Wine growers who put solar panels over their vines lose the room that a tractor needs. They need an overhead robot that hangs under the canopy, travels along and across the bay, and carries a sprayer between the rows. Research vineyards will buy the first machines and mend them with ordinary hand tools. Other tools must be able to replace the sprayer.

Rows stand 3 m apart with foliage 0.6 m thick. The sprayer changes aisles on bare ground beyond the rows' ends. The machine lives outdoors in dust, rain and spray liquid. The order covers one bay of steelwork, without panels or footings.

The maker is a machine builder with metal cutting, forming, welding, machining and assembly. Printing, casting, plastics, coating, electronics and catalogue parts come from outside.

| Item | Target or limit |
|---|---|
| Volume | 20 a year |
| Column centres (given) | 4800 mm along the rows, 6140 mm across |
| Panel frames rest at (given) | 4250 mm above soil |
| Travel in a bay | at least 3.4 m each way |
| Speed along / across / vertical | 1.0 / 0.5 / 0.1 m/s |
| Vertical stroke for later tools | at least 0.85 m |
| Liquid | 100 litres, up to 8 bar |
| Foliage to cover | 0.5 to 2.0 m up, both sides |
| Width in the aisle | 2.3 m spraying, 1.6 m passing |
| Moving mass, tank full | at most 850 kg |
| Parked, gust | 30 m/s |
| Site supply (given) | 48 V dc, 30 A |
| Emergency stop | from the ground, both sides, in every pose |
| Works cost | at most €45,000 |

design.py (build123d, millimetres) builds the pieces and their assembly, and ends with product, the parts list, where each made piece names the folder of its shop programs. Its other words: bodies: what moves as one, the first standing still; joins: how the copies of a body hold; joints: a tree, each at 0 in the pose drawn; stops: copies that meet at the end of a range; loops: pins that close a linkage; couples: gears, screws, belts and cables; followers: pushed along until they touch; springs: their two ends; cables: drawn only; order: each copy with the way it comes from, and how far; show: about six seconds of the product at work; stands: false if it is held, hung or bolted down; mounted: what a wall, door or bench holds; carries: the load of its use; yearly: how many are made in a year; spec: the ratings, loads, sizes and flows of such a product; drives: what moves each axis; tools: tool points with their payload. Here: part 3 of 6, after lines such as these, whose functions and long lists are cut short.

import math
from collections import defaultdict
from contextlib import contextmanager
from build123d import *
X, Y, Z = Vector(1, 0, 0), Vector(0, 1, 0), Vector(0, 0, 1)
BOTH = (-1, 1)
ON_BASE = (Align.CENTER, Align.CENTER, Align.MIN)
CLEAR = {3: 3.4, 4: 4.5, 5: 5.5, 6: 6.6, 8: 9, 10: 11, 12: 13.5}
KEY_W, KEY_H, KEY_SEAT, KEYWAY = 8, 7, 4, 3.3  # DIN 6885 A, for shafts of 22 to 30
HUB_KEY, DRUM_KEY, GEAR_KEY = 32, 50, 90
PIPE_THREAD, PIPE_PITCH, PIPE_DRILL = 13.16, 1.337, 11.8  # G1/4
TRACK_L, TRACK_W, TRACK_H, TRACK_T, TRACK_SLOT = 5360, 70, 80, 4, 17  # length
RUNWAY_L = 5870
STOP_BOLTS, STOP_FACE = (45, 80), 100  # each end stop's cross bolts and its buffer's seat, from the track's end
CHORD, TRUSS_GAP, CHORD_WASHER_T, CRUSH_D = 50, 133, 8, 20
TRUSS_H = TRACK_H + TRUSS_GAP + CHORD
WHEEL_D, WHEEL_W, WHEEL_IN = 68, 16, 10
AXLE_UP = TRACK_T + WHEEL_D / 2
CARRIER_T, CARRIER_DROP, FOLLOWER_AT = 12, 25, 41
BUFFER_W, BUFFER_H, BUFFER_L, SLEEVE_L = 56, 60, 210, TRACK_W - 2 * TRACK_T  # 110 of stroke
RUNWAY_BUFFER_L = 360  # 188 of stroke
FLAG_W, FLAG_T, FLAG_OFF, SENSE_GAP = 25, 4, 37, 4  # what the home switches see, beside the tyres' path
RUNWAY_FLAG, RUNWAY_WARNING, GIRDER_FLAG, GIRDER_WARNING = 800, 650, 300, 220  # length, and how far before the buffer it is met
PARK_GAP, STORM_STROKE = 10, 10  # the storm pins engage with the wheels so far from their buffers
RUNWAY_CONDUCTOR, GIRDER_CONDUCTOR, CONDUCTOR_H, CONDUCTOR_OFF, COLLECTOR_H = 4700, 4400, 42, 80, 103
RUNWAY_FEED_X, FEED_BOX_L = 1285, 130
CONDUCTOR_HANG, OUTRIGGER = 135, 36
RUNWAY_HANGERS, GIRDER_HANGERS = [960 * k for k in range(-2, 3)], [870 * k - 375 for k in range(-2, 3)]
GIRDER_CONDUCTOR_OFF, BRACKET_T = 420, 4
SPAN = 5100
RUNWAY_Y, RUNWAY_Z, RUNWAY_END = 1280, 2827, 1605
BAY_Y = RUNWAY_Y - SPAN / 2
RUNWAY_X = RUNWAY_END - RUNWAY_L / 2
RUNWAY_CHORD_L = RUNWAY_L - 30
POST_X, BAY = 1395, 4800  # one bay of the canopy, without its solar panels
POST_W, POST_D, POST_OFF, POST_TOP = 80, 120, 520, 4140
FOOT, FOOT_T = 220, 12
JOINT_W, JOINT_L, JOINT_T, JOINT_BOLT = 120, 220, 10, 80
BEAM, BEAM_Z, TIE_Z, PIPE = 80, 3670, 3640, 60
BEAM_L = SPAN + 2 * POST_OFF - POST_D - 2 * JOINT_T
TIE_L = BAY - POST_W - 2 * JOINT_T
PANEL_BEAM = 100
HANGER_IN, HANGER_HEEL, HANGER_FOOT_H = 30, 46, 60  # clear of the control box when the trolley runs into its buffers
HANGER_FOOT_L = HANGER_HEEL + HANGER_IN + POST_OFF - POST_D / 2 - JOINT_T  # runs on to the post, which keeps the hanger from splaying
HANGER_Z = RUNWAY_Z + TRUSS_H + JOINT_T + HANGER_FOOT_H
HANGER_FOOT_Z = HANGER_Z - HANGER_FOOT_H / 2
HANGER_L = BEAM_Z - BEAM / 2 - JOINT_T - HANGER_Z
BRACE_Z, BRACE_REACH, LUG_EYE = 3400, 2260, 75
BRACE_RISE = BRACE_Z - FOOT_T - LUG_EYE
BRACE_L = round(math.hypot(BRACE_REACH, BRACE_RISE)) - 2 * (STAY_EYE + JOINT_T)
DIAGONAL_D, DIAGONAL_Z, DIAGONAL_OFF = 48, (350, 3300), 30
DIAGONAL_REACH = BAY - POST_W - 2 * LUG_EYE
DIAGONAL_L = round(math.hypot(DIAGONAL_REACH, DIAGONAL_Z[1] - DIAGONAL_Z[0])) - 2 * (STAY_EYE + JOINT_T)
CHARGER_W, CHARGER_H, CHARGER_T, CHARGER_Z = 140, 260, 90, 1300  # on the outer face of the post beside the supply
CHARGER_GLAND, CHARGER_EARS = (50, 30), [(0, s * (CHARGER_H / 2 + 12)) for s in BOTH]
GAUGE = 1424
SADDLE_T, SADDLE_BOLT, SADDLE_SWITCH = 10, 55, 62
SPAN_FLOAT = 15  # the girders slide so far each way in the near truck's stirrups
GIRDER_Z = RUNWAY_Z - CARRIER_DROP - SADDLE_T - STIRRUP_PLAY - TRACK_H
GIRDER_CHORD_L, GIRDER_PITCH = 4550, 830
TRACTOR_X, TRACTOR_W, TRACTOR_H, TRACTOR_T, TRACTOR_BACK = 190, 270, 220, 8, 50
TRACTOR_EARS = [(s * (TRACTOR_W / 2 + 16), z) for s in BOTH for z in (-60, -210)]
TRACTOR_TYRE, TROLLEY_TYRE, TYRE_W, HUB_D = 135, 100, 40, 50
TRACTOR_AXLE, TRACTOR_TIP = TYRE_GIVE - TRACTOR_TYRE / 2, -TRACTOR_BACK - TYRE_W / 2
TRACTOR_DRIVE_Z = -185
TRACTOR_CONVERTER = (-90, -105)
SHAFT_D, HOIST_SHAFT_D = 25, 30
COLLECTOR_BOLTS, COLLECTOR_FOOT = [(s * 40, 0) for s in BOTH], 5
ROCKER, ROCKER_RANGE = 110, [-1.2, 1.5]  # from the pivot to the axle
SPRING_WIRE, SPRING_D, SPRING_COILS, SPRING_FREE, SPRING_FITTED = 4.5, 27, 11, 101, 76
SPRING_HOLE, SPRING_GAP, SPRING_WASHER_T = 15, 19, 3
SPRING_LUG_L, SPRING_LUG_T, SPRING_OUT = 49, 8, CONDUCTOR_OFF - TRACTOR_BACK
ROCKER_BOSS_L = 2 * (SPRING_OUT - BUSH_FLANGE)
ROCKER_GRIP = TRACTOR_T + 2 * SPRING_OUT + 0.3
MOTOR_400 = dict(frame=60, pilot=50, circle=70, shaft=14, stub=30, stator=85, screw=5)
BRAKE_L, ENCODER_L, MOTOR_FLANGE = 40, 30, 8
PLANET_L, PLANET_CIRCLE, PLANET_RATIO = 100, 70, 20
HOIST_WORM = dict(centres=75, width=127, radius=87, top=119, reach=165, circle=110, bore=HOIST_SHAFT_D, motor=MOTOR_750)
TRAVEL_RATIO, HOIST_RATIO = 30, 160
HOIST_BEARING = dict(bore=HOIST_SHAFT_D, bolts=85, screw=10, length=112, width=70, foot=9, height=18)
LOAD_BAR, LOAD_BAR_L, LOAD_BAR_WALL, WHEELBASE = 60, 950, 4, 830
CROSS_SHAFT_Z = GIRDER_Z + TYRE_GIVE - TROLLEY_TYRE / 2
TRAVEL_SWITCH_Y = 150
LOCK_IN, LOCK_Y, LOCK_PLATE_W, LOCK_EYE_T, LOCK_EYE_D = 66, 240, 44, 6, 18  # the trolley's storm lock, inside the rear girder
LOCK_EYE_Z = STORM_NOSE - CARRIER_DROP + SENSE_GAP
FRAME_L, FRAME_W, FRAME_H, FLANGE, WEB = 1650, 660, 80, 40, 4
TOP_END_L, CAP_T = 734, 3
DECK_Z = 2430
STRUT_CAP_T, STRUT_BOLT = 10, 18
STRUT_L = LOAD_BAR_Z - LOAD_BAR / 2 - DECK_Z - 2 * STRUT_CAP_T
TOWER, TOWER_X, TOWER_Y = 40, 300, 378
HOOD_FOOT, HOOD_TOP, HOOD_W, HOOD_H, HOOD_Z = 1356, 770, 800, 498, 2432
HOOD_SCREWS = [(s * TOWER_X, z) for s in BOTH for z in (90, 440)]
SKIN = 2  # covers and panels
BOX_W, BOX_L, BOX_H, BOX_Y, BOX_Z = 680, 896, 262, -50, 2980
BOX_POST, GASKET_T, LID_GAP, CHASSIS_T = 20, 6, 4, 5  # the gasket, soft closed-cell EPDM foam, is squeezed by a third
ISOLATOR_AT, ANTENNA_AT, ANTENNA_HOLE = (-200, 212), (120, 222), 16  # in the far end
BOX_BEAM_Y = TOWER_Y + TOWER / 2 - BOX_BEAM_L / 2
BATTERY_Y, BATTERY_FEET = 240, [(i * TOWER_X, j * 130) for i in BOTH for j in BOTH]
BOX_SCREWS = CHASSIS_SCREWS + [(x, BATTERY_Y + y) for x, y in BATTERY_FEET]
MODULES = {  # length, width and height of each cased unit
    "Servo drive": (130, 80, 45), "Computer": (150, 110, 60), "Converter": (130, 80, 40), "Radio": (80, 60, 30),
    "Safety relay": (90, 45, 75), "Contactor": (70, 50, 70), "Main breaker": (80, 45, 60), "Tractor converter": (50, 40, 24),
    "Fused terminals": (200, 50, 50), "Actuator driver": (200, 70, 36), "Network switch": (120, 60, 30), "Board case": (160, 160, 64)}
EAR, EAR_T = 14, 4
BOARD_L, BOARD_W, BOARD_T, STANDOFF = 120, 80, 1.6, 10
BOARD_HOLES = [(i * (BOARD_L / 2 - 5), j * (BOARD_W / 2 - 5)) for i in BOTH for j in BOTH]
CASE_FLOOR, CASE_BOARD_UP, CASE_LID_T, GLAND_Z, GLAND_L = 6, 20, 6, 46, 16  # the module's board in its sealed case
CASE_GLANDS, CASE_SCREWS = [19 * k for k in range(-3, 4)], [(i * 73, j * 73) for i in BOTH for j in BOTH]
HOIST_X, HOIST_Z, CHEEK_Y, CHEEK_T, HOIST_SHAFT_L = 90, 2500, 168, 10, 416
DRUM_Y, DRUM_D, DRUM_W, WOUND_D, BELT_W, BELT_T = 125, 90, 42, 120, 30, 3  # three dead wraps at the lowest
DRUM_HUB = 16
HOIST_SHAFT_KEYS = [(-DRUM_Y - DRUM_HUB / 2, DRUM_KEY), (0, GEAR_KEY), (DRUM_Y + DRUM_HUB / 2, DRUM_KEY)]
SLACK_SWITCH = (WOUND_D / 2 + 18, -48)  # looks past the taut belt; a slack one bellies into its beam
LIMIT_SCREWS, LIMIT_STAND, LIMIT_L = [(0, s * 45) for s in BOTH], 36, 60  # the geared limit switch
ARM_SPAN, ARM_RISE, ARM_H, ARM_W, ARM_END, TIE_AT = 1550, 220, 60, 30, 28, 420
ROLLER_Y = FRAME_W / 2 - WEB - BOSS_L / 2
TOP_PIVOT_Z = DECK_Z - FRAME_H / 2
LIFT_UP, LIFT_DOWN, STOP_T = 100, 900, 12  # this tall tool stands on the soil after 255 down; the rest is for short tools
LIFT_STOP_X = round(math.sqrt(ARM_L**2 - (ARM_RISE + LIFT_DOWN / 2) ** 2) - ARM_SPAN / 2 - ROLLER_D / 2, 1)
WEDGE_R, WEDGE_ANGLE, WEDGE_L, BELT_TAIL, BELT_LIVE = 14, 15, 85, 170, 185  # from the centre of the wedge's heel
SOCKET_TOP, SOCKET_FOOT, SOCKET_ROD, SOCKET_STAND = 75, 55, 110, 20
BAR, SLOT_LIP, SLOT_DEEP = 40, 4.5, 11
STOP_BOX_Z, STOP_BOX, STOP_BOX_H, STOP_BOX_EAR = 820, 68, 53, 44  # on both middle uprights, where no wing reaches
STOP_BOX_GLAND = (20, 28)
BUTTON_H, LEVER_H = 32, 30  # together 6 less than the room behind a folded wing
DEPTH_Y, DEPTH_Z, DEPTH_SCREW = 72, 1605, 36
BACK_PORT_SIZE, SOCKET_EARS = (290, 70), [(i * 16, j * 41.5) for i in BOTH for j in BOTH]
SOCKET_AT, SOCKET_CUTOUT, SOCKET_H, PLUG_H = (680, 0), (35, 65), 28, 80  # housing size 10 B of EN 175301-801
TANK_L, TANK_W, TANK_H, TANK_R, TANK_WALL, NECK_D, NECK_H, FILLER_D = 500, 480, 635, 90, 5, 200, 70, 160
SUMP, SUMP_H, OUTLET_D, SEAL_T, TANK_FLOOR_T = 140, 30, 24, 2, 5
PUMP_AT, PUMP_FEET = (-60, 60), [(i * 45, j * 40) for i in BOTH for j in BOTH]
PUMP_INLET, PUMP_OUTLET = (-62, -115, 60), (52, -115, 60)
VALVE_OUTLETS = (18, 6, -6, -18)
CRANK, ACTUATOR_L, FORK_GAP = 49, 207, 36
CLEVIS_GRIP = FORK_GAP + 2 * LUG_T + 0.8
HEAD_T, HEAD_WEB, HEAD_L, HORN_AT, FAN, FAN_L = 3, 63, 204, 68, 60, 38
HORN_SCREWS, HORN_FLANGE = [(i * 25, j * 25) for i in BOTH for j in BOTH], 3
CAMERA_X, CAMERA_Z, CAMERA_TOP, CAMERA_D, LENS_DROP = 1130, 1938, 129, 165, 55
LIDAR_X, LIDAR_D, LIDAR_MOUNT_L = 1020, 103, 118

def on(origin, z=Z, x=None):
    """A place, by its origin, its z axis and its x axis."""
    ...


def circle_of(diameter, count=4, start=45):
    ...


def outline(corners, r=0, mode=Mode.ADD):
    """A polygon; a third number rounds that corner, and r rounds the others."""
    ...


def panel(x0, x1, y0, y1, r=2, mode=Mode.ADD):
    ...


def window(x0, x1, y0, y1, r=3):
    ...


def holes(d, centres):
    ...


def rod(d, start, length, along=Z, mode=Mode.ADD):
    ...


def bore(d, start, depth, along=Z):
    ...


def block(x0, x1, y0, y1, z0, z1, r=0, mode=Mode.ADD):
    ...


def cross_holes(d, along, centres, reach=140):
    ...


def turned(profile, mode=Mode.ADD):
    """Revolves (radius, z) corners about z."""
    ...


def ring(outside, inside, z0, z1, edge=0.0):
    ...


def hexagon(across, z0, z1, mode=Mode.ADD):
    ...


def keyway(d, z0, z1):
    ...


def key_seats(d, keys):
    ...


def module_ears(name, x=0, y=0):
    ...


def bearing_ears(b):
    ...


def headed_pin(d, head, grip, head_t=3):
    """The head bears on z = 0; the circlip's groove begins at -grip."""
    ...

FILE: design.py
def make_motor_rotor(m):
    with BuildPart() as rotor:
        rod(m["shaft"], (0, 0, -m["stub"]), m["stub"] + m["stator"] + BRAKE_L + 8)
        rod(m["frame"] / 2 + 4, (0, 0, 14.1), m["stator"] - 28.2)
    return rotor.part


def make_motor_brake(m):
    with BuildPart() as brake:
        ring(m["frame"] - 2, m["shaft"] + 1, m["stator"], m["stator"] + BRAKE_L, 1)
    return brake.part


def make_motor_encoder(m):
    foot = m["stator"] + BRAKE_L
    with BuildPart() as encoder:
        rod(m["frame"] - 6, (0, 0, foot), ENCODER_L)
        rod(20, (0, 0, foot + ENCODER_L), 14)  # keyed socket for power, brake and encoder
        bore(m["shaft"] + 1, (0, 0, foot), 10)
    return encoder.part


def motor_seat(m, face):
    """The pilot and the tapped holes for a motor, and the room for the input coupling."""
    with Locations(face):
        Cylinder(m["pilot"] / 2, 8, mode=Mode.SUBTRACT)
        Cylinder(14.03, 2 * m["stub"] + 8, mode=Mode.SUBTRACT)
        with Locations(*circle_of(m["circle"])):
            Cylinder(m["screw"] / 2, 28, mode=Mode.SUBTRACT)


def make_planetary_case():
    """The output flange lies on z = 0, the output shaft points to -z."""
    with BuildPart() as case:
        block(-35, 35, -35, 35, 0, 20, 6)
        rod(68, (0, 0, 20), PLANET_L - 40)
        block(-31, 31, -31, 31, PLANET_L - 20, PLANET_L, 3)
        rod(50, (0, 0, 0), 5, -Z)
        bore(32.06, (0, 0, -5), 35)
        bore(56, (0, 0, 30), 30)
        bore(28.06, (0, 0, 60), 10)
        for x, y in circle_of(PLANET_CIRCLE):
            bore(6, (x, y, 0), 14)
        motor_seat(MOTOR_400, Pos(0, 0, PLANET_L))
    return case.part


def make_planetary_input():
    with BuildPart() as sun:
        turned([(0, 48), (20, 48), (20, 59.9), (14, 59.9), (14, PLANET_L - 5), (0, PLANET_L - 5)])
        bore(MOTOR_400["shaft"], (0, 0, PLANET_L), MOTOR_400["stub"] + 1, -Z)
    return sun.part


def make_planetary_output():
    tip = TRACTOR_TIP
    with BuildPart() as carrier:
        turned([(0, tip), (SHAFT_D / 2 - 1, tip), (SHAFT_D / 2, tip + 1), (SHAFT_D / 2, tip + TYRE_W), (16, tip + TYRE_W), (16, 30.1),
                (27, 30.1), (27, 47.8), (0, 47.8)])
        key_seats(SHAFT_D, [(tip + TYRE_W / 2, HUB_KEY)])
        bore(8, (0, 0, tip), 20)
    return carrier.part


def worm_face(w):
    return on((-w["reach"], w["centres"], w["width"] / 2), -X)


def make_worm_case(w):
    """The output's axis is z and the mounting face z = 0; the worm lies above it along x."""
    r, a, middle, half = w["radius"], w["centres"], w["width"] / 2, w["motor"]["frame"] / 2 + 1
    with BuildPart() as case:
        block(-r, r, -r, w["top"], 6, w["width"] - 6, 22)
        rod(w["circle"] + 20, (0, 0, 0), w["width"])
        rod(2 * half - 4, (0, a, middle), w["reach"], -X)
        block(-w["reach"], 16 - w["reach"], a - half, a + half, middle - half, middle + half)
        bore(w["bore"] + 15.06, (0, 0, 0), w["width"])
        bore(2 * a - 22, (0, 0, middle - 14), 28)
        bore(28.06, (40, a, middle), w["reach"] + 40, -X)
        bore(34, (40, a, middle), 10, -X)
        for x, y in circle_of(w["circle"]):
            bore(8, (x, y, 0), 16)
        motor_seat(w["motor"], worm_face(w))
    return case.part


def make_worm_input(w):
    a, middle = w["centres"], w["width"] / 2
    with BuildPart() as worm:
        rod(28, (39.9, a, middle), w["reach"] + 34.9, -X)
        rod(33, (39.9, a, middle), 9.8, -X)
        bore(w["motor"]["shaft"], (-w["reach"], a, middle), w["motor"]["stub"] + 1, X)
    return worm.part


def make_worm_output(w):
    with BuildPart() as wheel:
        rod(w["bore"] + 15, (0, 0, 0), w["width"])
        rod(2 * w["centres"] - 29, (0, 0, w["width"] / 2 - 13.9), 27.8)
        bore(w["bore"] + 0.02, (0, 0, 0), w["width"])
        keyway(w["bore"], 0, w["width"])
    return wheel.part


def make_bearing_housing(b):
    ear, waist = (b["length"] - b["bolts"]) / 2, b["width"] / 2
    taper = math.asin(2 * (waist - ear) / b["bolts"])
    x, y = waist / math.sin(taper), waist / math.cos(taper)
    with BuildPart() as housing:
        with BuildSketch():
            outline([(-x, 0, ear), (0, -y, waist), (x, 0, ear), (0, y, waist)])
            holes(b["screw"] + 2, bearing_ears(b))
        extrude(amount=b["foot"])
        rod(b["width"] - 10, (0, 0, 0), b["height"])
        bore(b["bore"] + 9.06, (0, 0, 0), b["height"])
        bore(b["bore"] + 17, (0, 0, 5), 8)
    return housing.part


def make_bearing_insert(b):
    with BuildPart() as insert:
        ring(b["bore"] + 9, b["bore"], 2, b["height"] + 10)
        ring(b["bore"] + 16.9, b["bore"] + 9, 5.05, 12.95)
    return insert.part


def make_belt_coil():
    with BuildPart() as coil:
        ring(WOUND_D + BELT_T, DRUM_D, -BELT_W / 2, BELT_W / 2)
        bore(CLEAR[4], (0, 0, 0), WOUND_D, -X)
        with Locations(on((-DRUM_D / 2 - BELT_T, 0, 0), X)):
            Cone(4.48, 2, 2.48, align=ON_BASE, mode=Mode.SUBTRACT)
        bore(9, (-DRUM_D / 2 - BELT_T, 0, 0), 20, -X)  # clears the screw's head through the outer wraps
    return coil.part


def teardrop(r, mode=Mode.ADD):
    """The wedge's outline, grown to a heel of radius r."""
    half = math.radians(WEDGE_ANGLE / 2)
    x, y = r * math.cos(half), r * math.sin(half)
    tip = (0, r / math.sin(half))
    add(Face(Wire([Edge.make_three_point_arc((-x, y), (0, -r), (x, y)), Edge.make_line((x, y), tip), Edge.make_line(tip, (-x, y))])), mode=mode)


def make_belt_end():
    """Comes down at -x, passes round the wedge and ends in a tail beside itself."""
    with BuildPart() as end:
        with BuildSketch(Plane.XZ):
            teardrop(WEDGE_R + BELT_T)
            panel(-BELT_T, 0, WEDGE_L, BELT_LIVE, 0)
            panel(0, BELT_T, WEDGE_L, BELT_TAIL, 0)
            teardrop(WEDGE_R, Mode.SUBTRACT)
        extrude(amount=BELT_W / 2, both=True)
    return end.part


def make_belt_wedge():
    with BuildPart() as wedge:
        with BuildSketch(Plane.XZ):
            teardrop(WEDGE_R)
            window(-WEDGE_R, WEDGE_R, WEDGE_L, BELT_LIVE, 0)
        extrude(amount=BELT_W / 2 + 0.4, both=True)
    return wedge.part


def make_belt_socket():
    """The load draws the wedge and the belt up into its taper."""
    with BuildPart() as socket:
        with BuildSketch(Plane.XZ):
            side = [(23, -SOCKET_FOOT, 8), (23, 0), (14, SOCKET_TOP)]
            outline(side + [(-x, *rest) for x, *rest in side[::-1]])
        extrude(amount=BELT_W / 2 + 6, both=True)
        with BuildSketch(Plane.XZ):
            teardrop(WEDGE_R + 0.9 * BELT_T)
            panel(-23, 23, 12 - SOCKET_FOOT, 0, 0)  # the wedge goes in here
        extrude(amount=BELT_W / 2 + 0.5, both=True, mode=Mode.SUBTRACT)
        rod(12, (0, 0, -SOCKET_FOOT), SOCKET_ROD, -Z)
    return socket.part

def make_module(name):
    """A cased unit on two ears, with cooling ribs and a row of sockets along its +y side."""
    length, width, height = MODULES[name]
    with BuildPart() as unit:
        block(-length / 2 - EAR, length / 2 + EAR, -width / 2, width / 2, 0, EAR_T, 2)
        block(-length / 2, length / 2, -width / 2, width / 2, 0, height, 2)
        with Locations((0, -8, height)), GridLocations(10, 0, length // 10 - 1, 1):
            Box(4, width - 16, 6, mode=Mode.SUBTRACT)
        block(8 - length / 2, length / 2 - 8, width / 2 - 13, width / 2 - 3, height, height + 8)
        cross_holes(CLEAR[4], Z, module_ears(name), 12)
    return unit.part


def make_board_case():
    """Its glands point to -y."""
    length, width, height = MODULES["Board case"]
    x, y = length / 2, width / 2
    with BuildPart() as case:
        block(-x - EAR, x + EAR, -20, 20, 0, EAR_T, 2)
        block(-x, x, -y, y, 0, height, 6)
        block(3 - x, x - 3, 3 - y, y - 3, CASE_FLOOR, height, 3, Mode.SUBTRACT)
        for centre in CASE_SCREWS:
            rod(11, (*centre, 0), height)
            bore(4, (*centre, height), 12, -Z)
        for u, v in BOARD_HOLES:
            bore(3, (u, v + CASE_BOARD_UP, CASE_FLOOR), 5, -Z)
        for u in CASE_GLANDS:
            rod(15, (u, -y, GLAND_Z), GLAND_L, -Y)
            bore(5, (u, 3 - y, GLAND_Z), GLAND_L + 3, -Y)
        cross_holes(CLEAR[4], Z, module_ears("Board case"), 12)
    return case.part


def make_case_lid():
    with BuildPart() as lid:
        with BuildSketch():
            RectangleRounded(*MODULES["Board case"][:2], 6)  # without its foamed-in seal
            holes(CLEAR[4], CASE_SCREWS)
        extrude(amount=CASE_LID_T)
    return lid.part


def make_battery():
    with BuildPart() as battery:
        block(-TOWER_X - 14, TOWER_X + 14, -160, 160, 0, CHASSIS_T, 6)
        block(-275, 275, -180, 180, 0, 180, 10)
        for x in (160, 220):
            rod(20, (x, -150, 180), 12)
        cross_holes(CLEAR[6], Z, BATTERY_FEET, 12)
    return battery.part


def make_tool_socket():
    x, y = SOCKET_CUTOUT[0] / 2 - 0.5, SOCKET_CUTOUT[1] / 2 - 0.5
    with BuildPart() as socket:
        block(-21.5, 21.5, -46.5, 46.5, 0, EAR_T, 4)
        block(-21.5, 21.5, -36.5, 36.5, 0, SOCKET_H, 4)
        block(-x, x, -y, y, -16, SOCKET_H + 12, 2)
        cross_holes(CLEAR[4], Z, SOCKET_EARS, 12)
    return socket.part


def make_tool_plug():
    x, y = SOCKET_CUTOUT[0] / 2 - 0.5, SOCKET_CUTOUT[1] / 2 - 0.5
    with BuildPart() as plug:
        block(-21.5, 21.5, -36.5, 36.5, 0, PLUG_H - 22, 4)  # without the locking lever
        rod(28, (0, 0, 0), PLUG_H)
        block(-x, x, -y, y, 0, 12, 2, Mode.SUBTRACT)
    return plug.part


def make_antenna():
    """An elbow on a bulkhead stud; the whip points to +y."""
    with BuildPart() as antenna:
        turned([(0, -14), (ANTENNA_HOLE / 2, -14), (ANTENNA_HOLE / 2, 0), (12, 0), (12, 34, 3), (0, 34)])
        rod(12, (0, 0, 24), 200, Y)
    return antenna.part


def make_isolator_handle():
    with BuildPart() as handle:
        turned([(0, -13), (11, -13), (11, 0), (28, 0), (28, 12, 2), (0, 12)])
        block(-26, 26, -6, 6, 12, 34, 3)
        cross_holes(8, Y, [(14, 0, 23)])  # for a padlock
    return handle.part


def make_isolator():
    with BuildPart() as isolator:
        block(-30, 30, -24, 24, -66, -SKIN, 3)
        bore(22, (0, 0, -SKIN), 12, -Z)
    return isolator.part


def make_supply_plug():
    with BuildPart() as plug:
        turned([(0, 0), (12, 0), (14, 25), (24, 40), (24, 95), (28, 95), (28, 105), (21, 105), (21, 135), (0, 135)])
    return plug.part


def make_charger():
    """Its back lies on z = 0 and its glands point to -y."""
    x, y = CHARGER_W / 2, CHARGER_H / 2
    with BuildPart() as charger:
        block(-30, 30, -y - 24, y + 24, 0, EAR_T, 6)
        block(-x, x, -y, y, 0, CHARGER_T, 6)
        for s in BOTH:
            rod(24, (s * CHARGER_GLAND[0], -y, CHARGER_GLAND[1]), GLAND_L, -Y)
        cross_holes(CLEAR[6], Z, CHARGER_EARS, 12)
    return charger.part


def make_stop_button():
    with BuildPart() as button:
        turned([(0, -13), (11, -13), (11, 0), (14.75, 0), (14.75, 9), (10, 9), (10, 15), (20, 15), (20, BUTTON_H, 7), (0, BUTTON_H)])
    return button.part


def make_stop_contacts():
    with BuildPart() as contacts:
        rod(29, (0, 0, -SKIN), 13, -Z)
        block(-15, 15, -20, 20, -47, -15, 2)
        bore(22, (0, 0, -SKIN), 12, -Z)
    return contacts.part


def make_stop_box():
    """Its gland points to -x."""
    half = STOP_BOX / 2
    with BuildPart() as box:
        block(-STOP_BOX_EAR - 9, STOP_BOX_EAR + 9, -12, 12, 0, EAR_T, 4)
        block(-half, half, -half, half, 0, STOP_BOX_H, 6)
        rod(15, (-half, *STOP_BOX_GLAND), GLAND_L, -X)
        bore(22, (0, 0, STOP_BOX_H), 14, -Z)
        cross_holes(CLEAR[6], Z, [(s * STOP_BOX_EAR, 0) for s in BOTH], 12)
    return box.part


def make_depth_sensor():
    with BuildPart() as sensor:
        block(-28, 28, -44, 44, -32, 0, 5)
        block(-20, 20, -20, 20, 0, 1.5, 3)
        for s in BOTH:
            bore(4, (0, s * DEPTH_SCREW, 0), 8, -Z)
    return sensor.part


def make_tank_lid():
    with BuildPart() as lid:
        r = NECK_D / 2
        turned([(r, -30), (r + 8, -30), (r + 8, 20, 8), (30, 30), (30, 45, 4), (0, 45), (0, 0), (r, 0)])
        with PolarLocations(r + 8, 12):
            Box(8, 10, 30)
    return lid.part


def bulkhead_stud():
    rod(OUTLET_D, (0, 0, 0), 18)
    hexagon(36, -8, 0)


def make_tank_elbow(tail):
    with BuildPart() as elbow:
        bulkhead_stud()
        rod(26, (0, 0, 0), 40, -Z)
        rod(tail, (0, 0, -26), 50, X)
        bore(15, (0, 0, 18), 51, -Z)
        bore(0.7 * tail, (0, 0, -26), 50, X)
    return elbow.part


def make_level_sensor():
    with BuildPart() as sensor:
        bulkhead_stud()
        rod(20, (0, 0, 0), 44, -Z)
        rod(12, (0, 0, 0), 56, -Z)
    return sensor.part


def make_pump():
    """Motor along y; the head, at -y, has its inlet toward -x and its outlet toward +x."""
    with BuildPart() as pump:
        block(-58, 58, -52, 52, 0, 6, 8)
        block(-25, 25, -45, 45, 6, 30)
        rod(76, (0, -70, 60), 160, Y)
        rod(104, (0, -140, 60), 70, Y)
        rod(30, PUMP_INLET, 62, X)
        rod(24, (0, -115, 60), 52, X)
        bore(20, PUMP_INLET, 14, X)
        bore(PIPE_THREAD, PUMP_OUTLET, 12, -X)
        bore(10, PUMP_INLET, 114, X)
        cross_holes(CLEAR[6], Z, PUMP_FEET, 14)
    return pump.part


def make_strainer():
    with BuildPart() as strainer:
        turned([(7, -12), (10, -12), (10, 0), (24, 0), (24, 36, 6), (9.5, 36), (9.5, 56), (7, 56), (7, 31), (20, 31), (20, 4), (7, 4)])
    return strainer.part


def pipe_stud():
    rod(PIPE_THREAD, (0, 0, 0), 9, -Z)
    hexagon(19, 0, 8)


def make_hose_tail():
    with BuildPart() as tail:
        pipe_stud()
        rod(10, (0, 0, 8), 22)
        bore(7, (0, 0, -9), 39)
    return tail.part


def make_screw_plug():
    with BuildPart() as plug:
        pipe_stud()
    return plug.part


def make_section_valve():
    with BuildPart() as valve:
        pipe_stud()
        block(-16, 16, -24, 24, 8, 34, 3)
        for y in VALVE_OUTLETS:
            rod(6.5, (16, y, 21), 12, X)
            bore(4.5, (0, y, 21), 28, X)
        rod(32, (0, 0, 34), 40)
        bore(7, (0, 0, -9), 30)  # drawn open
        cross_holes(8, Y, [(0, 0, 21)], 43)
    return valve.part


def make_regulator():
    with BuildPart() as regulator:
        pipe_stud()
        turned([(0, 8), (20, 8), (20, 40), (12, 55), (12, 65), (18, 65), (18, 85, 3), (0, 85)])
        rod(10, (0, 0, 24), 36, -X)
    return regulator.part


def make_pressure_sensor():
    with BuildPart() as sensor:
        pipe_stud()
        rod(20, (0, 0, 8), 36)
        rod(12, (0, 0, 44), 12)
    return sensor.part


def make_nozzle():
    with BuildPart() as nozzle:
        turned([(0, -28), (3.25, -28), (3.25, -10), (6, -10), (6, 0), (8, 0), (8, 8), (10, 8), (10, 20), (4, 30), (0, 30)])
        hexagon(19, 0, 7)
        bore(1.2, (0, 0, -28), 58)
    return nozzle.part


def make_fan():
    with BuildPart() as fan:
        block(-FAN / 2, FAN / 2, -FAN / 2, FAN / 2, -FAN_L, 0, 4)
        bore(FAN - 5, (0, 0, 0), FAN_L, -Z)
        rod(28, (0, 0, -2), FAN_L - 4, -Z)
        with Locations((0, 0, -FAN_L / 2)), PolarLocations(20, 5):
            Box(17, 1.5, 20, rotation=(35, 0, 0))
        with Locations((0, 0, -FAN_L)), GridLocations(0, 8, 1, 6):
            Box(FAN - 2, 1.5, 1.5, align=ON_BASE)  # finger guard
        cross_holes(CLEAR[4], Z, HORN_SCREWS)
    return fan.part


def make_clamp_lever():
    with BuildPart() as lever:
        turned([(0, -10), (3, -10), (3, 0), (7.5, 0), (7.5, 6), (9.25, 6), (8, 26, 2), (0, 26)])
        with BuildSketch(Plane.XZ):
            outline([(0, 12), (72, LEVER_H - 8, 3), (72, LEVER_H, 3), (0, 24)])
        extrude(amount=6, both=True)
    return lever.part


def make_actuator_case():
    """The rear pin lies along y; the rod points to +z and the motor lies at +x."""
    with BuildPart() as case:
        rod(20, (0, -19.5, 0), 39, Y)
        block(-10, 10, -19.5, 19.5, 0, 18)
        block(-21, 60, -22, 22, 18, 48, 20)
        rod(33, (0, 0, 48), ACTUATOR_L - 72)
        rod(36, (38, 0, 48), 70)
        bore(20.1, (0, 0, 48), ACTUATOR_L)
        cross_holes(8.05, Y, [(0, 0, 0)])
    return case.part


def make_actuator_rod():
    with BuildPart() as ram:
        rod(20, (0, 0, 49), ACTUATOR_L - 49)
        rod(21, (0, 0.5 - FORK_GAP / 2, ACTUATOR_L), FORK_GAP - 1, Y)
        cross_holes(8.05, Y, [(0, 0, ACTUATOR_L)])
    return ram.part


def make_actuator_pin():
    with BuildPart() as pin:
        headed_pin(8, 13, CLEVIS_GRIP)
    return pin.part


def make_camera_housing():
    r = CAMERA_D / 2
    with BuildPart() as housing:
        turned([(15.05, 0), (r, 0), (r, 70, 70), (34, 108, 12), (30, CAMERA_TOP), (12, CAMERA_TOP), (12, CAMERA_TOP + 16), (0, CAMERA_TOP + 16),
                (0, 30), (25, 30), (25, 20), (15.05, 20)])
    return housing.part


def make_camera_turret():
    with BuildPart() as turret:
        turned([(0, -123), (62, -123, 60), (74, -1), (15, -1), (15, 20.1), (24, 20.1), (24, 29.9), (0, 29.9)])
        cross_holes(98, Y, [(0, 0, -LENS_DROP)], 50)
        block(0, 80, -25, 25, -130, -30, mode=Mode.SUBTRACT)
        block(-24, 0, -25, 25, -130, -LENS_DROP, mode=Mode.SUBTRACT)
        cross_holes(12.1, Y, [(0, 0, -LENS_DROP)], 80)
    return turret.part


def make_camera_lens():
    with BuildPart() as lens:
        rod(96, (0, -24.8, -LENS_DROP), 49.6, Y)
        rod(12, (0, -39, -LENS_DROP), 78, Y)
        rod(44, (0, 0, -LENS_DROP), 63, X)
    return lens.part


def make_lidar():
    r = LIDAR_D / 2
    with BuildPart() as lidar:
        turned([(0, 0), (r, 0), (r, -14), (r - 4, -14), (r - 4, -54), (r, -54), (r, -72, 6), (0, -72)])
        bore(6, (0, 0, 0), 10, -Z)
    return lidar.part


# ---------------------------------------------------------------- places, bodies and order of assembly

places, bodies = defaultdict(list), defaultdict(list, site=[])
joins, joints, couples, followers, springs, stops, loops, drives, cables, order = ([] for _ in range(10))
group_count = defaultdict(int)
bench = {"frame": Location(), "body": "site", "steps": order}


def point(p):
    """A point of the present frame, in the product's."""
    return [round(v, 4) for v in (bench["frame"] * Pos(Vector(p))).position]


def heading(way, place=Location()):
    frame = bench["frame"] * place
    return [round(v, 6) for v in (frame * Pos(Vector(way))).position - frame.position]


def arrival(way, place=Location()):
    """The way in: one move, or a list of moves from the seat outward."""
    if isinstance(way, list):
        return {"path": [heading(move, place) for move in way]}
    return {"from": heading(way.normalized(), place), "travel": round(way.length)} if way is not None else {}


@contextmanager
def within(frame=Location(), body=None):
    before = dict(bench)
    bench.update(frame=before["frame"] * frame, body=body or before["body"])
    yield
    bench.update(before)


@contextmanager
def group(name, way=None, body=None, **more):
    """What is put together aside and then goes in as one."""
    group_count[name] += 1
    label, steps = f"{name} {group_count[name]}", []
    with within(body=body):
        bench["steps"] = steps
        yield
    bench["steps"] += [{"group": label, "steps": steps}, {"put": ["@" + label], **arrival(way), **more}]


def copy(piece, place, body=None):
    places[piece].append(bench["frame"] * place)
    name = f"{piece}-{len(places[piece])}"
    bodies[body or bench["body"]].append(name)
    return name


def step(names, way=None):
    bench["steps"].append({"put": list(names), **arrival(way)})


def put(piece, place, way=None, body=None, **joined):
    """Fits one copy; a keyword such as weld= or press= names what it is joined to."""
    name = copy(piece, place, body)
    step([name], way)
    for kind, others in joined.items():
        joins.extend([name, other, kind] for other in ([others] if isinstance(others, str) else others))
    return name


def drive_in(piece, seats, travel=None, body=None):
    """Screws and nuts: each comes along its own axis."""
    # Every screw in a metal thread without a lock nut goes in with medium thread locker
    travel = travel or int(piece.rpartition("x")[2]) + 2
    batches = defaultdict(list)
    for seat in seats:
        batches[tuple(heading(Z, seat))].append(copy(piece, seat, body))
    bench["steps"] += [{"put": names, "from": list(way), "travel": travel} for way, names in batches.items()]
    return [name for names in batches.values() for name in names]


def bolt_through(piece, seats, grip):
    names = drive_in(piece, seats)
    size, _, length = piece.rpartition(" ")[2].partition("x")
    drive_in(f"Lock nut {size}", [seat * on((0, 0, -grip), -Z) for seat in seats], int(length) - grip + 2)
    return names


def seats(place, centres, height=0):
    return [place * Pos(x, y, height) for x, y in centres]


def clinch_nuts(size, sheet, spots):
    joins.extend([nut, sheet, "press"] for nut in drive_in(f"Clinch nut M{size}", spots, 10))


def rivet_nuts(tube, spots):
    joins.extend([nut, tube, "crimp"] for nut in drive_in("Rivet nut", spots, 20))


def hammer_nuts(spots):
    """Each spot lies on a profile's face, with x along the slot."""
    for spot in spots:
        name = copy("Hammer nut", spot * Pos(0, 0, -SLOT_LIP))
        bench["steps"].append({"put": [name], "turn": {"at": point(spot.position), "axis": heading(Z, spot), "angle": 90}, **arrival(Z * 14, spot)})


def slot_screws(spots, grip):
    length = 12 if grip < 4 else 14 if grip < 6 else 16 if grip < 10 else 20
    drive_in(f"Button screw M6x{length}", [spot * Pos(0, 0, grip) for spot in spots])


def screw_on(piece, place, way, spots, t):
    hammer_nuts(spots)
    name = put(piece, place, way)
    slot_screws(spots, t)
    return name


def hinge(name, parent, at, axis, limits=None):
    joints.append({"name": name, "type": "hinge", "on": parent, "moves": name, "at": point(at), "axis": heading(axis), **({"range": limits} if limits else {})})


def slide(name, parent, at, axis, limits, **more):
    joints.append({"name": name, "type": "slide", "on": parent, "moves": name, "at": point(at), "axis": heading(axis), "range": limits, **more})


def along_x(origin):
    """For a tube that lies along x with its own y upward."""
    return on(origin, X, Y)


def along_y(origin):
    return on(origin, Y, -X)


JOINT_HOLES = [(0, s * JOINT_BOLT) for s in BOTH]
WHEEL_STOP = STOP_FACE + BUFFER_L + WHEEL_D / 2
RUNWAY_WHEEL_STOP = STOP_FACE + RUNWAY_BUFFER_L + WHEEL_D / 2
BRIDGE_RANGE = [RUNWAY_X + s * ((RUNWAY_L - GAUGE) / 2 - RUNWAY_WHEEL_STOP) for s in BOTH]
TROLLEY_RANGE = [BAY_Y + s * ((TRACK_L - WHEELBASE) / 2 - WHEEL_STOP) for s in BOTH]
PARKED = {"bridge": BRIDGE_RANGE[0] + PARK_GAP, "trolley": TROLLEY_RANGE[1] - PARK_GAP}
RUNWAYS = {s: Pos(RUNWAY_X, BAY_Y + s * SPAN / 2, RUNWAY_Z) for s in BOTH}
GIRDERS = {s: on((s * GAUGE / 2, BAY_Y, GIRDER_Z), Z, Y) for s in BOTH}
RUNWAY_TRACK, GIRDER_TRACK = {-1: "Runway track-1", 1: "Runway track-2"}, {-1: "Track-1", 1: "Track-2"}


def bolt_joints(plates, depth, heads=1):
    """Bolts joint plates to the tube at their +z; a second plate spreads the bolts' pull over its far wall."""
    grip = depth + 2 * JOINT_T
    for plate in plates:
        put("Backing plate", plate * Pos(0, 0, JOINT_T + depth), Plane(plate).z_dir * 40)
    middles = [plate * on((0, 0, grip / 2), Z * heads) for plate in plates]
    bolt_through(f"Bolt M12x{grip + 20}", [seat for middle in middles for seat in seats(middle, JOINT_HOLES, grip / 2)], grip)


def fit_stay(piece, length, low, top, out):
    """A pipe with a cap and an eye at each end; the eyes lie on the lugs' faces that point out."""
    with group("stay", out * 150):
        pipe = put(piece, on((top + low) / 2, top - low, out))
        for e in BOTH:
            with within(on((top + low) / 2, (top - low) * e, out) * Pos(0, 0, length / 2)):
                cap = put("Stay cap", Location(), Z * 30, weld=pipe)
                put("Stay eye", on((0, 0, JOINT_T), X, Z), Z * 30, weld=cap)
    bolt_through("Bolt M12x40", [on(eye + out * JOINT_T / 2, out) for eye in (top, low)], 2 * JOINT_T)


def fit_post_row(s):
    """Two posts with their tie and panel beam; the far row is braced."""
    with within(Pos(POST_X - BAY / 2, BAY_Y + s * (SPAN / 2 + POST_OFF), 0)):
        caps = [on((e * BAY / 2, 0, POST_TOP), Z, Y) for e in BOTH]
        for e, cap in zip(BOTH, caps):
            with group("post", Z * 100):
                foot = put("Foot plate", Pos(e * BAY / 2, 0, 0))
                post = put("Post", Pos(e * BAY / 2, 0, (FOOT_T + POST_TOP) / 2), Z * 50, weld=foot)
                put("Joint plate", cap, Z * 50, weld=post)
                if s > 0:
                    put("Brace lug", on((e * BAY / 2 - JOINT_T / 2, POST_D / 2, BRACE_Z), X, -Z), Y * 50, weld=post)
                    for k, z in zip((e, -e), DIAGONAL_Z):
                        root = (e * (BAY - POST_W) / 2, k * (DIAGONAL_OFF - 1.5 * JOINT_T), z)
                        put("Brace lug", on(root, Y * k, Z * (-e * k)), X * (-50 * e), weld=post)
        ends = [on((e * TIE_L / 2, 0, TIE_Z), X * e) for e in BOTH]
        with group("tie", Y * (-200 * s)):
            tie = put("Tie tube", along_x((0, 0, TIE_Z)))
            for e, end in zip(BOTH, ends):
                put("Joint plate", end, X * (50 * e), weld=tie)
        bolt_joints(ends, POST_W)
        put("Panel beam", along_x((0, 0, POST_TOP + JOINT_T + PANEL_BEAM / 2)), Z * 100)
        bolt_joints(caps, PANEL_BEAM)
        for e in BOTH if s > 0 else ():
            low, top = (Vector(k * DIAGONAL_REACH / 2, e * DIAGONAL_OFF, z) for k, z in zip((e, -e), DIAGONAL_Z))
            fit_stay("Diagonal", DIAGONAL_L, low, top, Y * e)
        for x in (-BAY / 2, BAY / 2) if s > 0 else ():
            top = Vector(x, POST_D / 2 + LUG_EYE, BRACE_Z)
            low = top + Vector(0, BRACE_REACH, -BRACE_RISE)
            with group("brace foot", Z * 100):
                foot = put("Foot plate", Pos(x, low.Y, 0))
                put("Brace lug", on((x - JOINT_T / 2, low.Y, FOOT_T), X), Z * 50, weld=foot)
            fit_stay("Brace", BRACE_L, low - X * JOINT_T, top - X * JOINT_T, -X)


def fit_cross_beam(x):
    with within(Pos(x, BAY_Y, 0)):
        ends = [on((0, s * BEAM_L / 2, BEAM_Z), Y * s) for s in BOTH]
        with group("cross beam", X * math.copysign(300, x)):
            beam = put("Cross beam", along_y((0, 0, BEAM_Z)))
            for s, end in zip(BOTH, ends):
                put("Joint plate", end, Y * (50 * s), weld=beam)
        bolt_joints(ends, POST_D)
        for s in BOTH:
            y = s * (SPAN / 2 - HANGER_IN)
            top, toe = Pos(0, y, HANGER_Z + HANGER_L), on((0, s * BEAM_L / 2, HANGER_FOOT_Z), Y * s)
            with group("hanger", -Z * 100):
                hanger = put("Hanger", Pos(0, y, HANGER_Z + HANGER_L / 2))
                put("Joint plate", top, Z * 50, weld=hanger)
                foot = put("Hanger foot", along_y((0, y + s * (HANGER_FOOT_L / 2 - HANGER_HEEL), HANGER_FOOT_Z)), -Z * 50, weld=hanger)
                put("Joint plate", on((0, s * SPAN / 2, RUNWAY_Z + TRUSS_H), Z, Y), -Z * 50, weld=foot)
                put("Joint plate", toe, Y * (50 * s), weld=foot)
            bolt_joints([top], BEAM)
            bolt_joints([toe], POST_D, -1)


def fit_truss(track, chord, chord_length, uprights):
    """A trussed track along x."""
    track = put(track, on((0, 0, TRACK_H), -Z))
    ends = [s * (chord_length / 2 - 30) for s in BOTH]
    posts = [put("Truss upright", Pos(x, 0, TRACK_H + TRUSS_GAP / 2), Z * 50, weld=track) for x in uprights + ends]
    return put(chord, along_x((0, 0, TRUSS_H - CHORD / 2)), Z * 50, weld=posts)


def fit_conductor(kind, chord, middle, reach, hangers):
    with within(Pos(middle, reach, TRUSS_H)):
        for x in hangers:
            put(f"{kind} outrigger", along_y((x, -reach / 2 - 30, OUTRIGGER / 2)), Z * 50, weld=chord)
        put(f"{kind} conductor", Pos(0, 0, -CONDUCTOR_HANG), -Z * 200)
        drive_in("Cap screw M8x12", [Pos(x, 0, 2) for x in hangers], 50)


def fit_runway(s):
    with within(RUNWAYS[s]):
        first = POST_X - RUNWAY_X
        heads = [Pos(x + e * JOINT_BOLT, 0, TRUSS_H + JOINT_T) for x in (first, first - BAY) for e in BOTH]
        with group("runway", -Z * 200):
            chord = fit_truss("Runway track", "Runway chord", RUNWAY_CHORD_L, [first - BAY] + [first - 1010 - 750 * k for k in range(5)])
            for e, end in zip(BOTH, BRIDGE_RANGE):  # from the flag on the bridge only creeps; it needs 510 to stop from full speed
                x = end - RUNWAY_X - GAUGE / 2 + SADDLE_SWITCH - e * (RUNWAY_WARNING - RUNWAY_FLAG / 2)
                put("Runway flag", on((x, -s * FLAG_OFF, -FLAG_T), Z, X * e), -Z * 30, weld=RUNWAY_TRACK[s])
            for head in heads:
                put("Crush sleeve", head * Pos(0, 0, -JOINT_T - CHORD / 2), Z * 60, weld=chord)
            if s > 0:
                fit_conductor("Runway", chord, RUNWAY_FEED_X - RUNWAY_CONDUCTOR / 2 - RUNWAY_X, CONDUCTOR_OFF, RUNWAY_HANGERS)
        grip = JOINT_T + CHORD + CHORD_WASHER_T
        step([copy("Chord washer", head * Pos(0, 0, -grip)) for head in heads], -Z * 20)
        bolt_through("Bolt M12x90", heads, grip)


def fit_buffers(track, length, heads, buffer="Track buffer", sleeve="Buffer sleeve", reach=BUFFER_L):
    """Closes both ends of a track; gives the buffers at its low and its high end."""
    names = []
    for s in BOTH:
        with within(track * on((s * length / 2, 0, AXLE_UP), Z, X * s)):
            names.append(copy(buffer, Location()))
            step([names[-1], copy(sleeve, Location())], X * (STOP_FACE + reach + 10))
            bolt_through("Bolt M12x90", [on((-d, s * heads * TRACK_W / 2, 0), Y * (s * heads), Z) for d in STOP_BOLTS], TRACK_W)
    return names


CARRIER = on((0, 0, 0), -Y)


def fit_wheels(carrier, place, axis_name, track, guided):
    """Axle and two wheels of one carrier. The trolley has guide rollers in one girder; in the other it floats by 2 each way."""
    with within(place * CARRIER * Pos(0, AXLE_UP, 0)):
        axle = put("Wheel axle", Location(), Z * 50, press=carrier)
        drive_in("Set screw M6x16", [on((0, 24, 0), Y)])
        wheels = []
        for s in BOTH:
            with within(on((0, 0, s * WHEEL_IN), Z * s, -Y)):
                body = f"{axis_name} wheel {len(places['Track wheel']) % 8 + 1}"
                with group("wheel", Z * 30):
                    wheel = put("Track wheel", Location(), body=body)
                    outer = copy("Wheel bearing outer ring", Pos(0, 0, WHEEL_W - 10), body)
                    inner = copy("Wheel bearing inner ring", Pos(0, 0, WHEEL_W - 10))
                    step([outer, inner], Z * 20)
                joins.extend([[outer, wheel, "press"], [inner, axle, "press"]])  # the inner ring is a push fit behind its circlip
                put("Circlip 12", Pos(0, 0, WHEEL_W), Z * 10, snap=axle)
                hinge(body, bench["body"], (0, 0, WHEEL_W - 5), Z)
                couples.append({"follows": body, "drive": axis_name, "between": [track, wheel], "friction": True})
                wheels.append(wheel)
    if guided:
        drive_in("Cam follower", [place * Pos(FOLLOWER_AT, 0, -4)], 20)
    return wheels


def fit_motor(m, size, face, name, coupling):
    """Bolts a servomotor to a gearbox; its shaft is clamped in the input coupling."""
    with within(face):
        stator, brake, encoder = (copy(f"{size} motor {part}", Location()) for part in ("stator", "brake", "encoder"))
        rotor = copy(f"{size} motor rotor", Location(), name)
        step([stator, brake, encoder, rotor], Z * (m["stub"] + 10))
        joins.append([rotor, coupling, "clamp"])
        drive_in(f"Cap screw M{m['screw']}x20", seats(Location(), circle_of(m["circle"]), MOTOR_FLANGE))
        hinge(name, bench["body"], (0, 0, 0), Z)
    return [stator, rotor]


def fit_module(name, place):
    put(name, place, Vector(Plane(place).z_dir) * 40)
    drive_in("Cap screw M4x8", seats(place, module_ears(name), EAR_T))


def fit_board(place):
    drive_in("Standoff", seats(place, BOARD_HOLES), 10)
    put("IO board", place * Pos(0, 0, STANDOFF), Vector(Plane(place).z_dir) * 40)
    drive_in("Cap screw M3x6", seats(place, BOARD_HOLES, STANDOFF + BOARD_T))


def fit_drive_wheel(tyre, place, way, body):
    with group("drive wheel", way, body), within(place):
        hub = put("Drive hub", Location())
        return put(tyre, Location(), Z * 60, glue=hub)


def key_place(d, z):
    return on((d / 2 - KEY_SEAT, 0, z), X, Z)


def fit_end_screw(place, body):
    """Holds a drive hub on the end of its shaft."""
    with within(place * on((0, 0, 0), -Z), body):
        put("Large washer", Location(), Z * 20)
        drive_in("Button screw M8x16", [Pos(0, 0, 2)])


def fit_pressure_spring(seat, pushed, held):
    """On the plate at the seat, round a tie bolt. Its nut is run down to the fitted length once the tyre lies on its track."""
    with within(seat, held):
        spring = put("Pressure spring", Location(), Z * 130)
        drive_in("Seat washer", [Pos(0, 0, SPRING_FITTED)], 50)
        drive_in("Lock nut M12", [Pos(0, 0, SPRING_FITTED + SPRING_WASHER_T)], 50)
        springs.append({"copy": spring, "from": [pushed, point((0, 0, 0))], "to": [held, point((0, 0, SPRING_FITTED))]})


def fit_tractor(s):
    """Its frame's z points from the plate across the runway, and y is up. The pivot is level with the tyre's contact."""
    name, truck = "far tractor" if s > 0 else "near tractor", bench["body"]
    rocker = f"{name} rocker"
    with within(on((TRACTOR_X, TRACTOR_BACK, 0), -Y)):
        lug = on((ROCKER, -CHORD / 2 - SPRING_GAP, -SPRING_OUT), -Y, -Z)
        with group("tractor", Z * 80, rocker):
            plate = put("Tractor plate", Location())
            pin = put("Rocker pin", Pos(-ROCKER, 0, TRACTOR_T), Z * 80, weld=plate)
            put("Spring lug", lug, -Z * 30, weld=plate)
            gear = on((0, TRACTOR_AXLE, 0), -Z)
            output, sun = copy("Planetary output", gear, name), copy("Planetary input", gear, f"{name} rotor")
            step([copy("Planetary case", gear), output, sun], -Z * 90)
            drive_in("Cap screw M6x20", seats(Pos(0, TRACTOR_AXLE), circle_of(PLANET_CIRCLE), TRACTOR_T))
            motor = fit_motor(MOTOR_400, "Travel", gear * Pos(0, 0, PLANET_L), f"{name} rotor", sun)
            hub = gear * Pos(0, 0, TRACTOR_TIP)
            put(f"Key {HUB_KEY}", hub * key_place(SHAFT_D, TYRE_W / 2), X * 20, name)
            tyre = fit_drive_wheel("Tractor tyre", hub, Z * 70, name)
            fit_end_screw(hub, name)
            fit_module("Servo drive", on((0, TRACTOR_DRIVE_Z, 0), -Z))
            fit_module("Tractor converter", on((*TRACTOR_CONVERTER, 0), -Z))
            put("Tractor cover", Pos(0, 0, TRACTOR_T), Z * 100)
            drive_in("Cap screw M6x10", seats(Location(), TRACTOR_EARS, TRACTOR_T + SKIN))
        put("Circlip 20", on((-ROCKER, 0, TRACTOR_T - ROCKER_GRIP), -Z), -Z * 10, rocker, snap=pin)
        put("Thin nut M12", on((ROCKER, -CHORD / 2, -SPRING_OUT), -Y), [-Y * 3, -Z * 50])
        drive_in("Bolt M12x200", [on((ROCKER, CHORD / 2, -SPRING_OUT), Y)])
        fit_pressure_spring(lug * Pos(0, 0, SPRING_LUG_T), rocker, truck)
        hinge(rocker, truck, (-ROCKER, 0, -SPRING_OUT), Z, ROCKER_RANGE)
        hinge(name, rocker, (0, TRACTOR_AXLE, 0), -Z)
    followers.append({"joint": rocker, "between": [tyre, RUNWAY_TRACK[s]], "toward": 1})
    couples.append({"follows": name, "drive": "bridge", "between": [RUNWAY_TRACK[s], tyre], "friction": True})
    couples.append({"follows": f"{name} rotor", "drive": name, "ratio": PLANET_RATIO, "between": [sun, output], "unit": True})
    return motor


def bridge_end(s):
    """Under the middle of a runway, with y pointing out of the bay."""
    return on((0, BAY_Y + s * SPAN / 2, RUNWAY_Z), Z, X * s)


def fit_storm_lock(name, place, axis):
    """Pins a parked axis to its track; a gust of 30 m/s asks 2.5 kN of the bridge's two locks and 1.9 kN of the trolley's one."""
    unit = [copy("Storm lock", place), copy("Storm pin", place, name)]
    step(unit, -Z * 40)
    slide(name, bench["body"], place.position, Z, [0, STORM_STROKE], after={axis: PARKED[axis]})
    stops.extend({"joint": name, "at": at, "between": unit[::-1]} for at in (0, STORM_STROKE))
    drives.append({"joint": name, "by": unit, "rated": 10, "peak": 20, "speed": 100})


def fit_saddle(s, g, **joined):
    """Carries one end of a girder."""
    with within(bridge_end(s) * Pos(s * g * GAUGE / 2, 0, 0)):
        under = Pos(0, 0, -CARRIER_DROP - SADDLE_T)
        stirrup = put("Stirrup", under, -Z * 100, **joined)
        saddle = put("Saddle", under if s > 0 else on((0, 0, -CARRIER_DROP), -Z, -X), Z * 50, weld=stirrup)
        place = on((0, 0, 0), Z, X * (s * g))
        carrier = put("Wheel carrier", place * CARRIER, Z * 50, weld=saddle)
        wheels = fit_wheels(carrier, place, "bridge", RUNWAY_TRACK[s], True)
        if g < 0:
            put("Home switch", Pos(s * SADDLE_SWITCH, -FLAG_OFF, -FLAG_T - SENSE_GAP), -Z * 30)
            put("Sensor nut", Pos(s * SADDLE_SWITCH, -FLAG_OFF, -CARRIER_DROP), Z * 20)
            fit_storm_lock("far storm pin" if s > 0 else "near storm pin", under * Pos(-s * SADDLE_SWITCH, -FLAG_OFF), "bridge")
    return wheels


def fit_end_beam(s):
    with within(bridge_end(s)):
        washers = [Pos(i * GAUGE / 2 + j * SADDLE_BOLT, CONDUCTOR_OFF, CHORD / 2) for i in BOTH for j in BOTH]
        with group("end beam", Z * 100):
            beam = put("End beam", along_x((0, CONDUCTOR_OFF, 0)))
            for washer in washers:
                put("Crush sleeve", washer * Pos(0, 0, -CHORD / 2), Z * 60, weld=beam)
            put("Crush sleeve", Pos(TRACTOR_X + ROCKER, CONDUCTOR_OFF, 0), Z * 60, weld=beam)
            pivot = Vector(TRACTOR_X - ROCKER, CONDUCTOR_OFF, 0)
            boss = put("Rocker boss", on(pivot, Y), Y * 60, weld=beam)
            for e in BOTH:
                put("Rocker bush", on(pivot + Y * (e * ROCKER_BOSS_L / 2), Y * e), Y * (20 * e), press=boss)
        drive_in("Chord washer", washers, 20)
        bolt_through("Bolt M12x90", [washer * Pos(0, 0, CHORD_WASHER_T) for washer in washers], CHORD_WASHER_T + CHORD + SADDLE_T)
        motor = fit_tractor(s)
        if s > 0:
            shelf = Pos(0, CONDUCTOR_OFF, CHORD / 2)
            rivet_nuts(beam, seats(shelf, COLLECTOR_BOLTS))
            put("Runway collector", shelf, Z * 30)
            drive_in("Cap screw M6x20", seats(shelf, COLLECTOR_BOLTS, COLLECTOR_FOOT))
    return motor


def fit_bridge():
    """The far truck is welded to the girders. The near one slides on them in greased stirrups, and so follows its runway whatever the span."""
    wheels = {}
    for g, end in zip(BOTH, TROLLEY_RANGE):
        with group("girder", Y * TRACK_L):
            with within(GIRDERS[g]):
                chord = fit_truss("Track", "Girder chord", GIRDER_CHORD_L, [k * GIRDER_PITCH for k in range(-2, 3)])
                x = end - BAY_Y + TRAVEL_SWITCH_Y - g * (GIRDER_WARNING - GIRDER_FLAG / 2)  # the trolley needs 125 to stop from full speed
                put("Home flag", Pos(x, g * FLAG_OFF, -FLAG_T), -Z * 30, weld=GIRDER_TRACK[g])
                if g < 0:
                    put("Lock eye", Pos(PARKED["trolley"] + LOCK_Y - BAY_Y, -LOCK_IN, LOCK_EYE_Z), -Y * 30, weld=GIRDER_TRACK[g])
                    fit_conductor("Girder", chord, -130, GIRDER_CONDUCTOR_OFF, GIRDER_HANGERS)
            wheels[g] = fit_saddle(1, g, weld=GIRDER_TRACK[g])
    motor = fit_end_beam(1)
    with group("near truck", -Y * 250, "near truck"):
        for g in BOTH:
            with group("saddle", Z * 50):
                fit_saddle(-1, g)
        fit_end_beam(-1)
    outer, inner = (f"Bolt M12x90-{len(places['Bolt M12x90']) + k}" for k in (1, 2))
    for g in BOTH:
        buffers = fit_buffers(GIRDERS[g], TRACK_L, -g)
    slide("near truck", "bridge", (-GAUGE / 2, BAY_Y - SPAN / 2, GIRDER_Z), Y, [-SPAN_FLOAT, SPAN_FLOAT])
    followers.append({"joint": "near truck", "between": [f"Cam follower-{len(places['Cam follower'])}", RUNWAY_TRACK[-1]], "pushed": True})
    stops.extend({"joint": "near truck", "at": s * SPAN_FLOAT, "between": ["Stirrup-3", bolt]} for s, bolt in zip(BOTH, (inner, outer)))
    stops.extend({"joint": "trolley", "at": at, "between": [trolley_wheels[s][0], buffer]} for s, at, buffer in zip(BOTH, TROLLEY_RANGE, buffers))
    # Two motors of 1.27 N m, 20:1 at 94 %, give 2 x 354 N on 135 mm tyres that grip with 1800 N dry and 900 N wet; the drives' current limit sets the peak.
    drives.append({"joint": "bridge", "by": motor, "rated": 700, "peak": 1200, "speed": 1000, "brake": True})
    return wheels

def weld_frame(channels, end, end_length, z, beams=()):
    """Two channels between two capped end tubes; the front pivots' collars and the rollers' stops are welded into them."""
    front = put(end, on(((FRAME_L + FLANGE) / 2, 0, z), Y), X * 50)
    sides = [put(side, on((0, s * FRAME_W / 2, z), X * s, Z), Y * (50 * s), weld=[front, *beams]) for s, side in zip(BOTH, channels)]
    for s, name in zip(BOTH, sides):
        put("Shaft collar", on((ARM_SPAN / 2, s * ROLLER_Y, z), Y, Z if z > KNEE_Z else -Z), Y * (-50 * s), weld=name)
        put("Roller stop", on((STOP_T / 2 - LIFT_STOP_X, s * FRAME_W / 2, z), X * s, Z), Y * (-50 * s), weld=name)
    rear = put(end, on((-(FRAME_L + FLANGE) / 2, 0, z), Y), -X * 50, weld=sides)
    for e, tube in zip(BOTH, (rear, front)):
        for s in BOTH:
            put("Tube cap", on((e * (FRAME_L + FLANGE) / 2, s * end_length / 2, z), Y * s), Y * (20 * s), weld=tube)
    return sides


def weld_trolley_frame():
    sides = weld_frame(["Top channel"] * 2, "Top end tube", TOP_END_L, TOP_PIVOT_Z)
    for s, side in zip(BOTH, sides):
        for e in BOTH:
            with within(Pos(e * GAUGE / 2, s * FRAME_W / 2, DECK_Z)):
                foot = put("Strut cap", Location(), Z * 30, weld=side)
                strut = put("Strut", Pos(0, 0, STRUT_CAP_T + STRUT_L / 2), Z * 30, weld=foot)
                put("Strut cap", Pos(0, 0, STRUT_CAP_T + STRUT_L), Z * 30, weld=strut)
    decks = [put("Deck tube", along_y((e * TOWER_X, 0, DECK_Z + TOWER / 2)), Z * 50, weld=sides) for e in BOTH]
    for y in (HOIST_WORM["width"] / 2 + CHEEK_T, -CHEEK_Y, CHEEK_Y + CHEEK_T):
        put("Hoist cheek", on((HOIST_X, y, HOIST_Z), -Y), Z * 100, weld=decks)
    nuts = {}
    for e, deck in zip(BOTH, decks):
        posts = [put("Tower post", on((e * TOWER_X, s * TOWER_Y, (BOX_Z + DECK_Z) / 2), Z, X * s), Z * 50, weld=deck) for s in BOTH]
        beam = put("Box beam", along_y((e * TOWER_X, BOX_BEAM_Y, BOX_Z - TOWER / 2)), Z * 50, weld=posts)
        nuts[beam] = [Pos(x, BOX_Y + y, BOX_Z) for x, y in BOX_SCREWS if x * e > 0]
        for s, post in zip(BOTH, posts):
            nuts[post] = [on((x, s * (TOWER_Y + TOWER / 2), HOOD_Z + z), Y * s) for x, z in HOOD_SCREWS if x * e > 0]
    put("Travel plate", on((TOWER_X + TOWER / 2, 0, CROSS_SHAFT_Z), X, -Y), X * 30, weld=posts)
    for tube, spots in nuts.items():
        rivet_nuts(tube, spots)


def fit_worm_drive(w, size, name, ratio, plate, bolt):
    """A hollow-shaft gearmotor on its plate, which lies behind z = 0."""
    with group("gearmotor", [Z * 10, Y * 200]):
        output, worm = copy(f"{size} worm wheel", Location(), name), copy(f"{size} worm", Location(), f"{name} rotor")
        step([copy(f"{size} gear case", Location()), output, worm])
        motor = fit_motor(w["motor"], size, worm_face(w), f"{name} rotor", worm)
    drive_in(bolt, [on((x, y, -plate), -Z) for x, y in circle_of(w["circle"])])
    hinge(name, bench["body"], (0, 0, w["width"] / 2), Z)
    couples.append({"follows": f"{name} rotor", "drive": name, "ratio": ratio, "between": [worm, output], "unit": True})
    return motor


def fit_flange_bearing(size, place, way, shaft, body):
    insert = copy(f"{size} bearing insert", place, body)
    step([copy(f"{size} bearing housing", place), insert], way)
    joins.append([insert, shaft, "clamp"])  # by its eccentric collar


def fit_hoist():
    with within(on((HOIST_X, 0, HOIST_Z), -Y)):
        with within(Pos(0, 0, -HOIST_WORM["width"] / 2)):
            motor = fit_worm_drive(HOIST_WORM, "Hoist", "drum", HOIST_RATIO, CHEEK_T, "Bolt M8x25")
        drums = [on((0, 0, s * DRUM_Y), Z * s) for s in BOTH]
        for place in drums:
            with group("drum", Y * 200, "drum"), within(place):
                drum = put("Drum", Location())
                bench["steps"].append({"put": [coil := copy("Belt coil", Location())], "in_place": "wound"})
                joins.append([coil, drum, "linked"])
                drive_in("Sunk screw M4x12", [on((-DRUM_D / 2 - BELT_T, 0, 0), -X)], 30)
        with group("hoist shaft", Z * 450, "drum"):
            shaft = put("Hoist shaft", Location())
            step([copy(f"Key {length}", key_place(HOIST_SHAFT_D, z)) for z, length in HOIST_SHAFT_KEYS], X * 20)
        for s in BOTH:
            place = on((0, 0, s * (CHEEK_Y + CHEEK_T)), Z * s)
            fit_flange_bearing("Hoist", place, Z * (50 * s), shaft, "drum")
            drive_in("Bolt M10x20", seats(place, bearing_ears(HOIST_BEARING), HOIST_BEARING["foot"]))
            put("Slack switch", on((*SLACK_SWITCH, s * (DRUM_Y + BELT_W / 2 + 3)), Z * -s), Z * (50 * s))
            put("Sensor nut", on((*SLACK_SWITCH, s * (CHEEK_Y + CHEEK_T)), Z * s), Z * (20 * s))
        drive_in("Set screw M8x10", [place * on((-HOIST_SHAFT_D / 2 - 10, 0, (DRUM_W + DRUM_HUB) / 2), -X) for place in drums], 16, "drum")
        with within(Pos(0, 0, CHEEK_Y + CHEEK_T + LIMIT_STAND)):  # its cams are set to stop the lift 20 short of the pads, and of the soil with the tool in use
            drive_in("Limit spacer", seats(Location(), LIMIT_SCREWS, -LIMIT_STAND), 20)
            step([copy("Limit switch", Location()), copy("Limit switch shaft", Location(), "drum")], Z * 25)
            drive_in("Cap screw M4x50", seats(Location(), LIMIT_SCREWS, EAR_T))
    # 2.39 N m, 160:1 at 60 %, on belts wound at 120 mm; the servo drive's current limit sets the peak
    drives.append({"joint": "lift", "by": motor, "rated": 3800, "peak": 6000, "speed": 118, "brake": True})


def hood_slope(e):
    """On the outer face of a hood end: x up the slope, z into the hood."""
    up = Vector(-e * (HOOD_FOOT - HOOD_TOP) / 2, 0, HOOD_H).normalized()
    return on((e * HOOD_FOOT / 2, 0, HOOD_Z), Vector(-e * up.Z, 0, e * up.X), up)
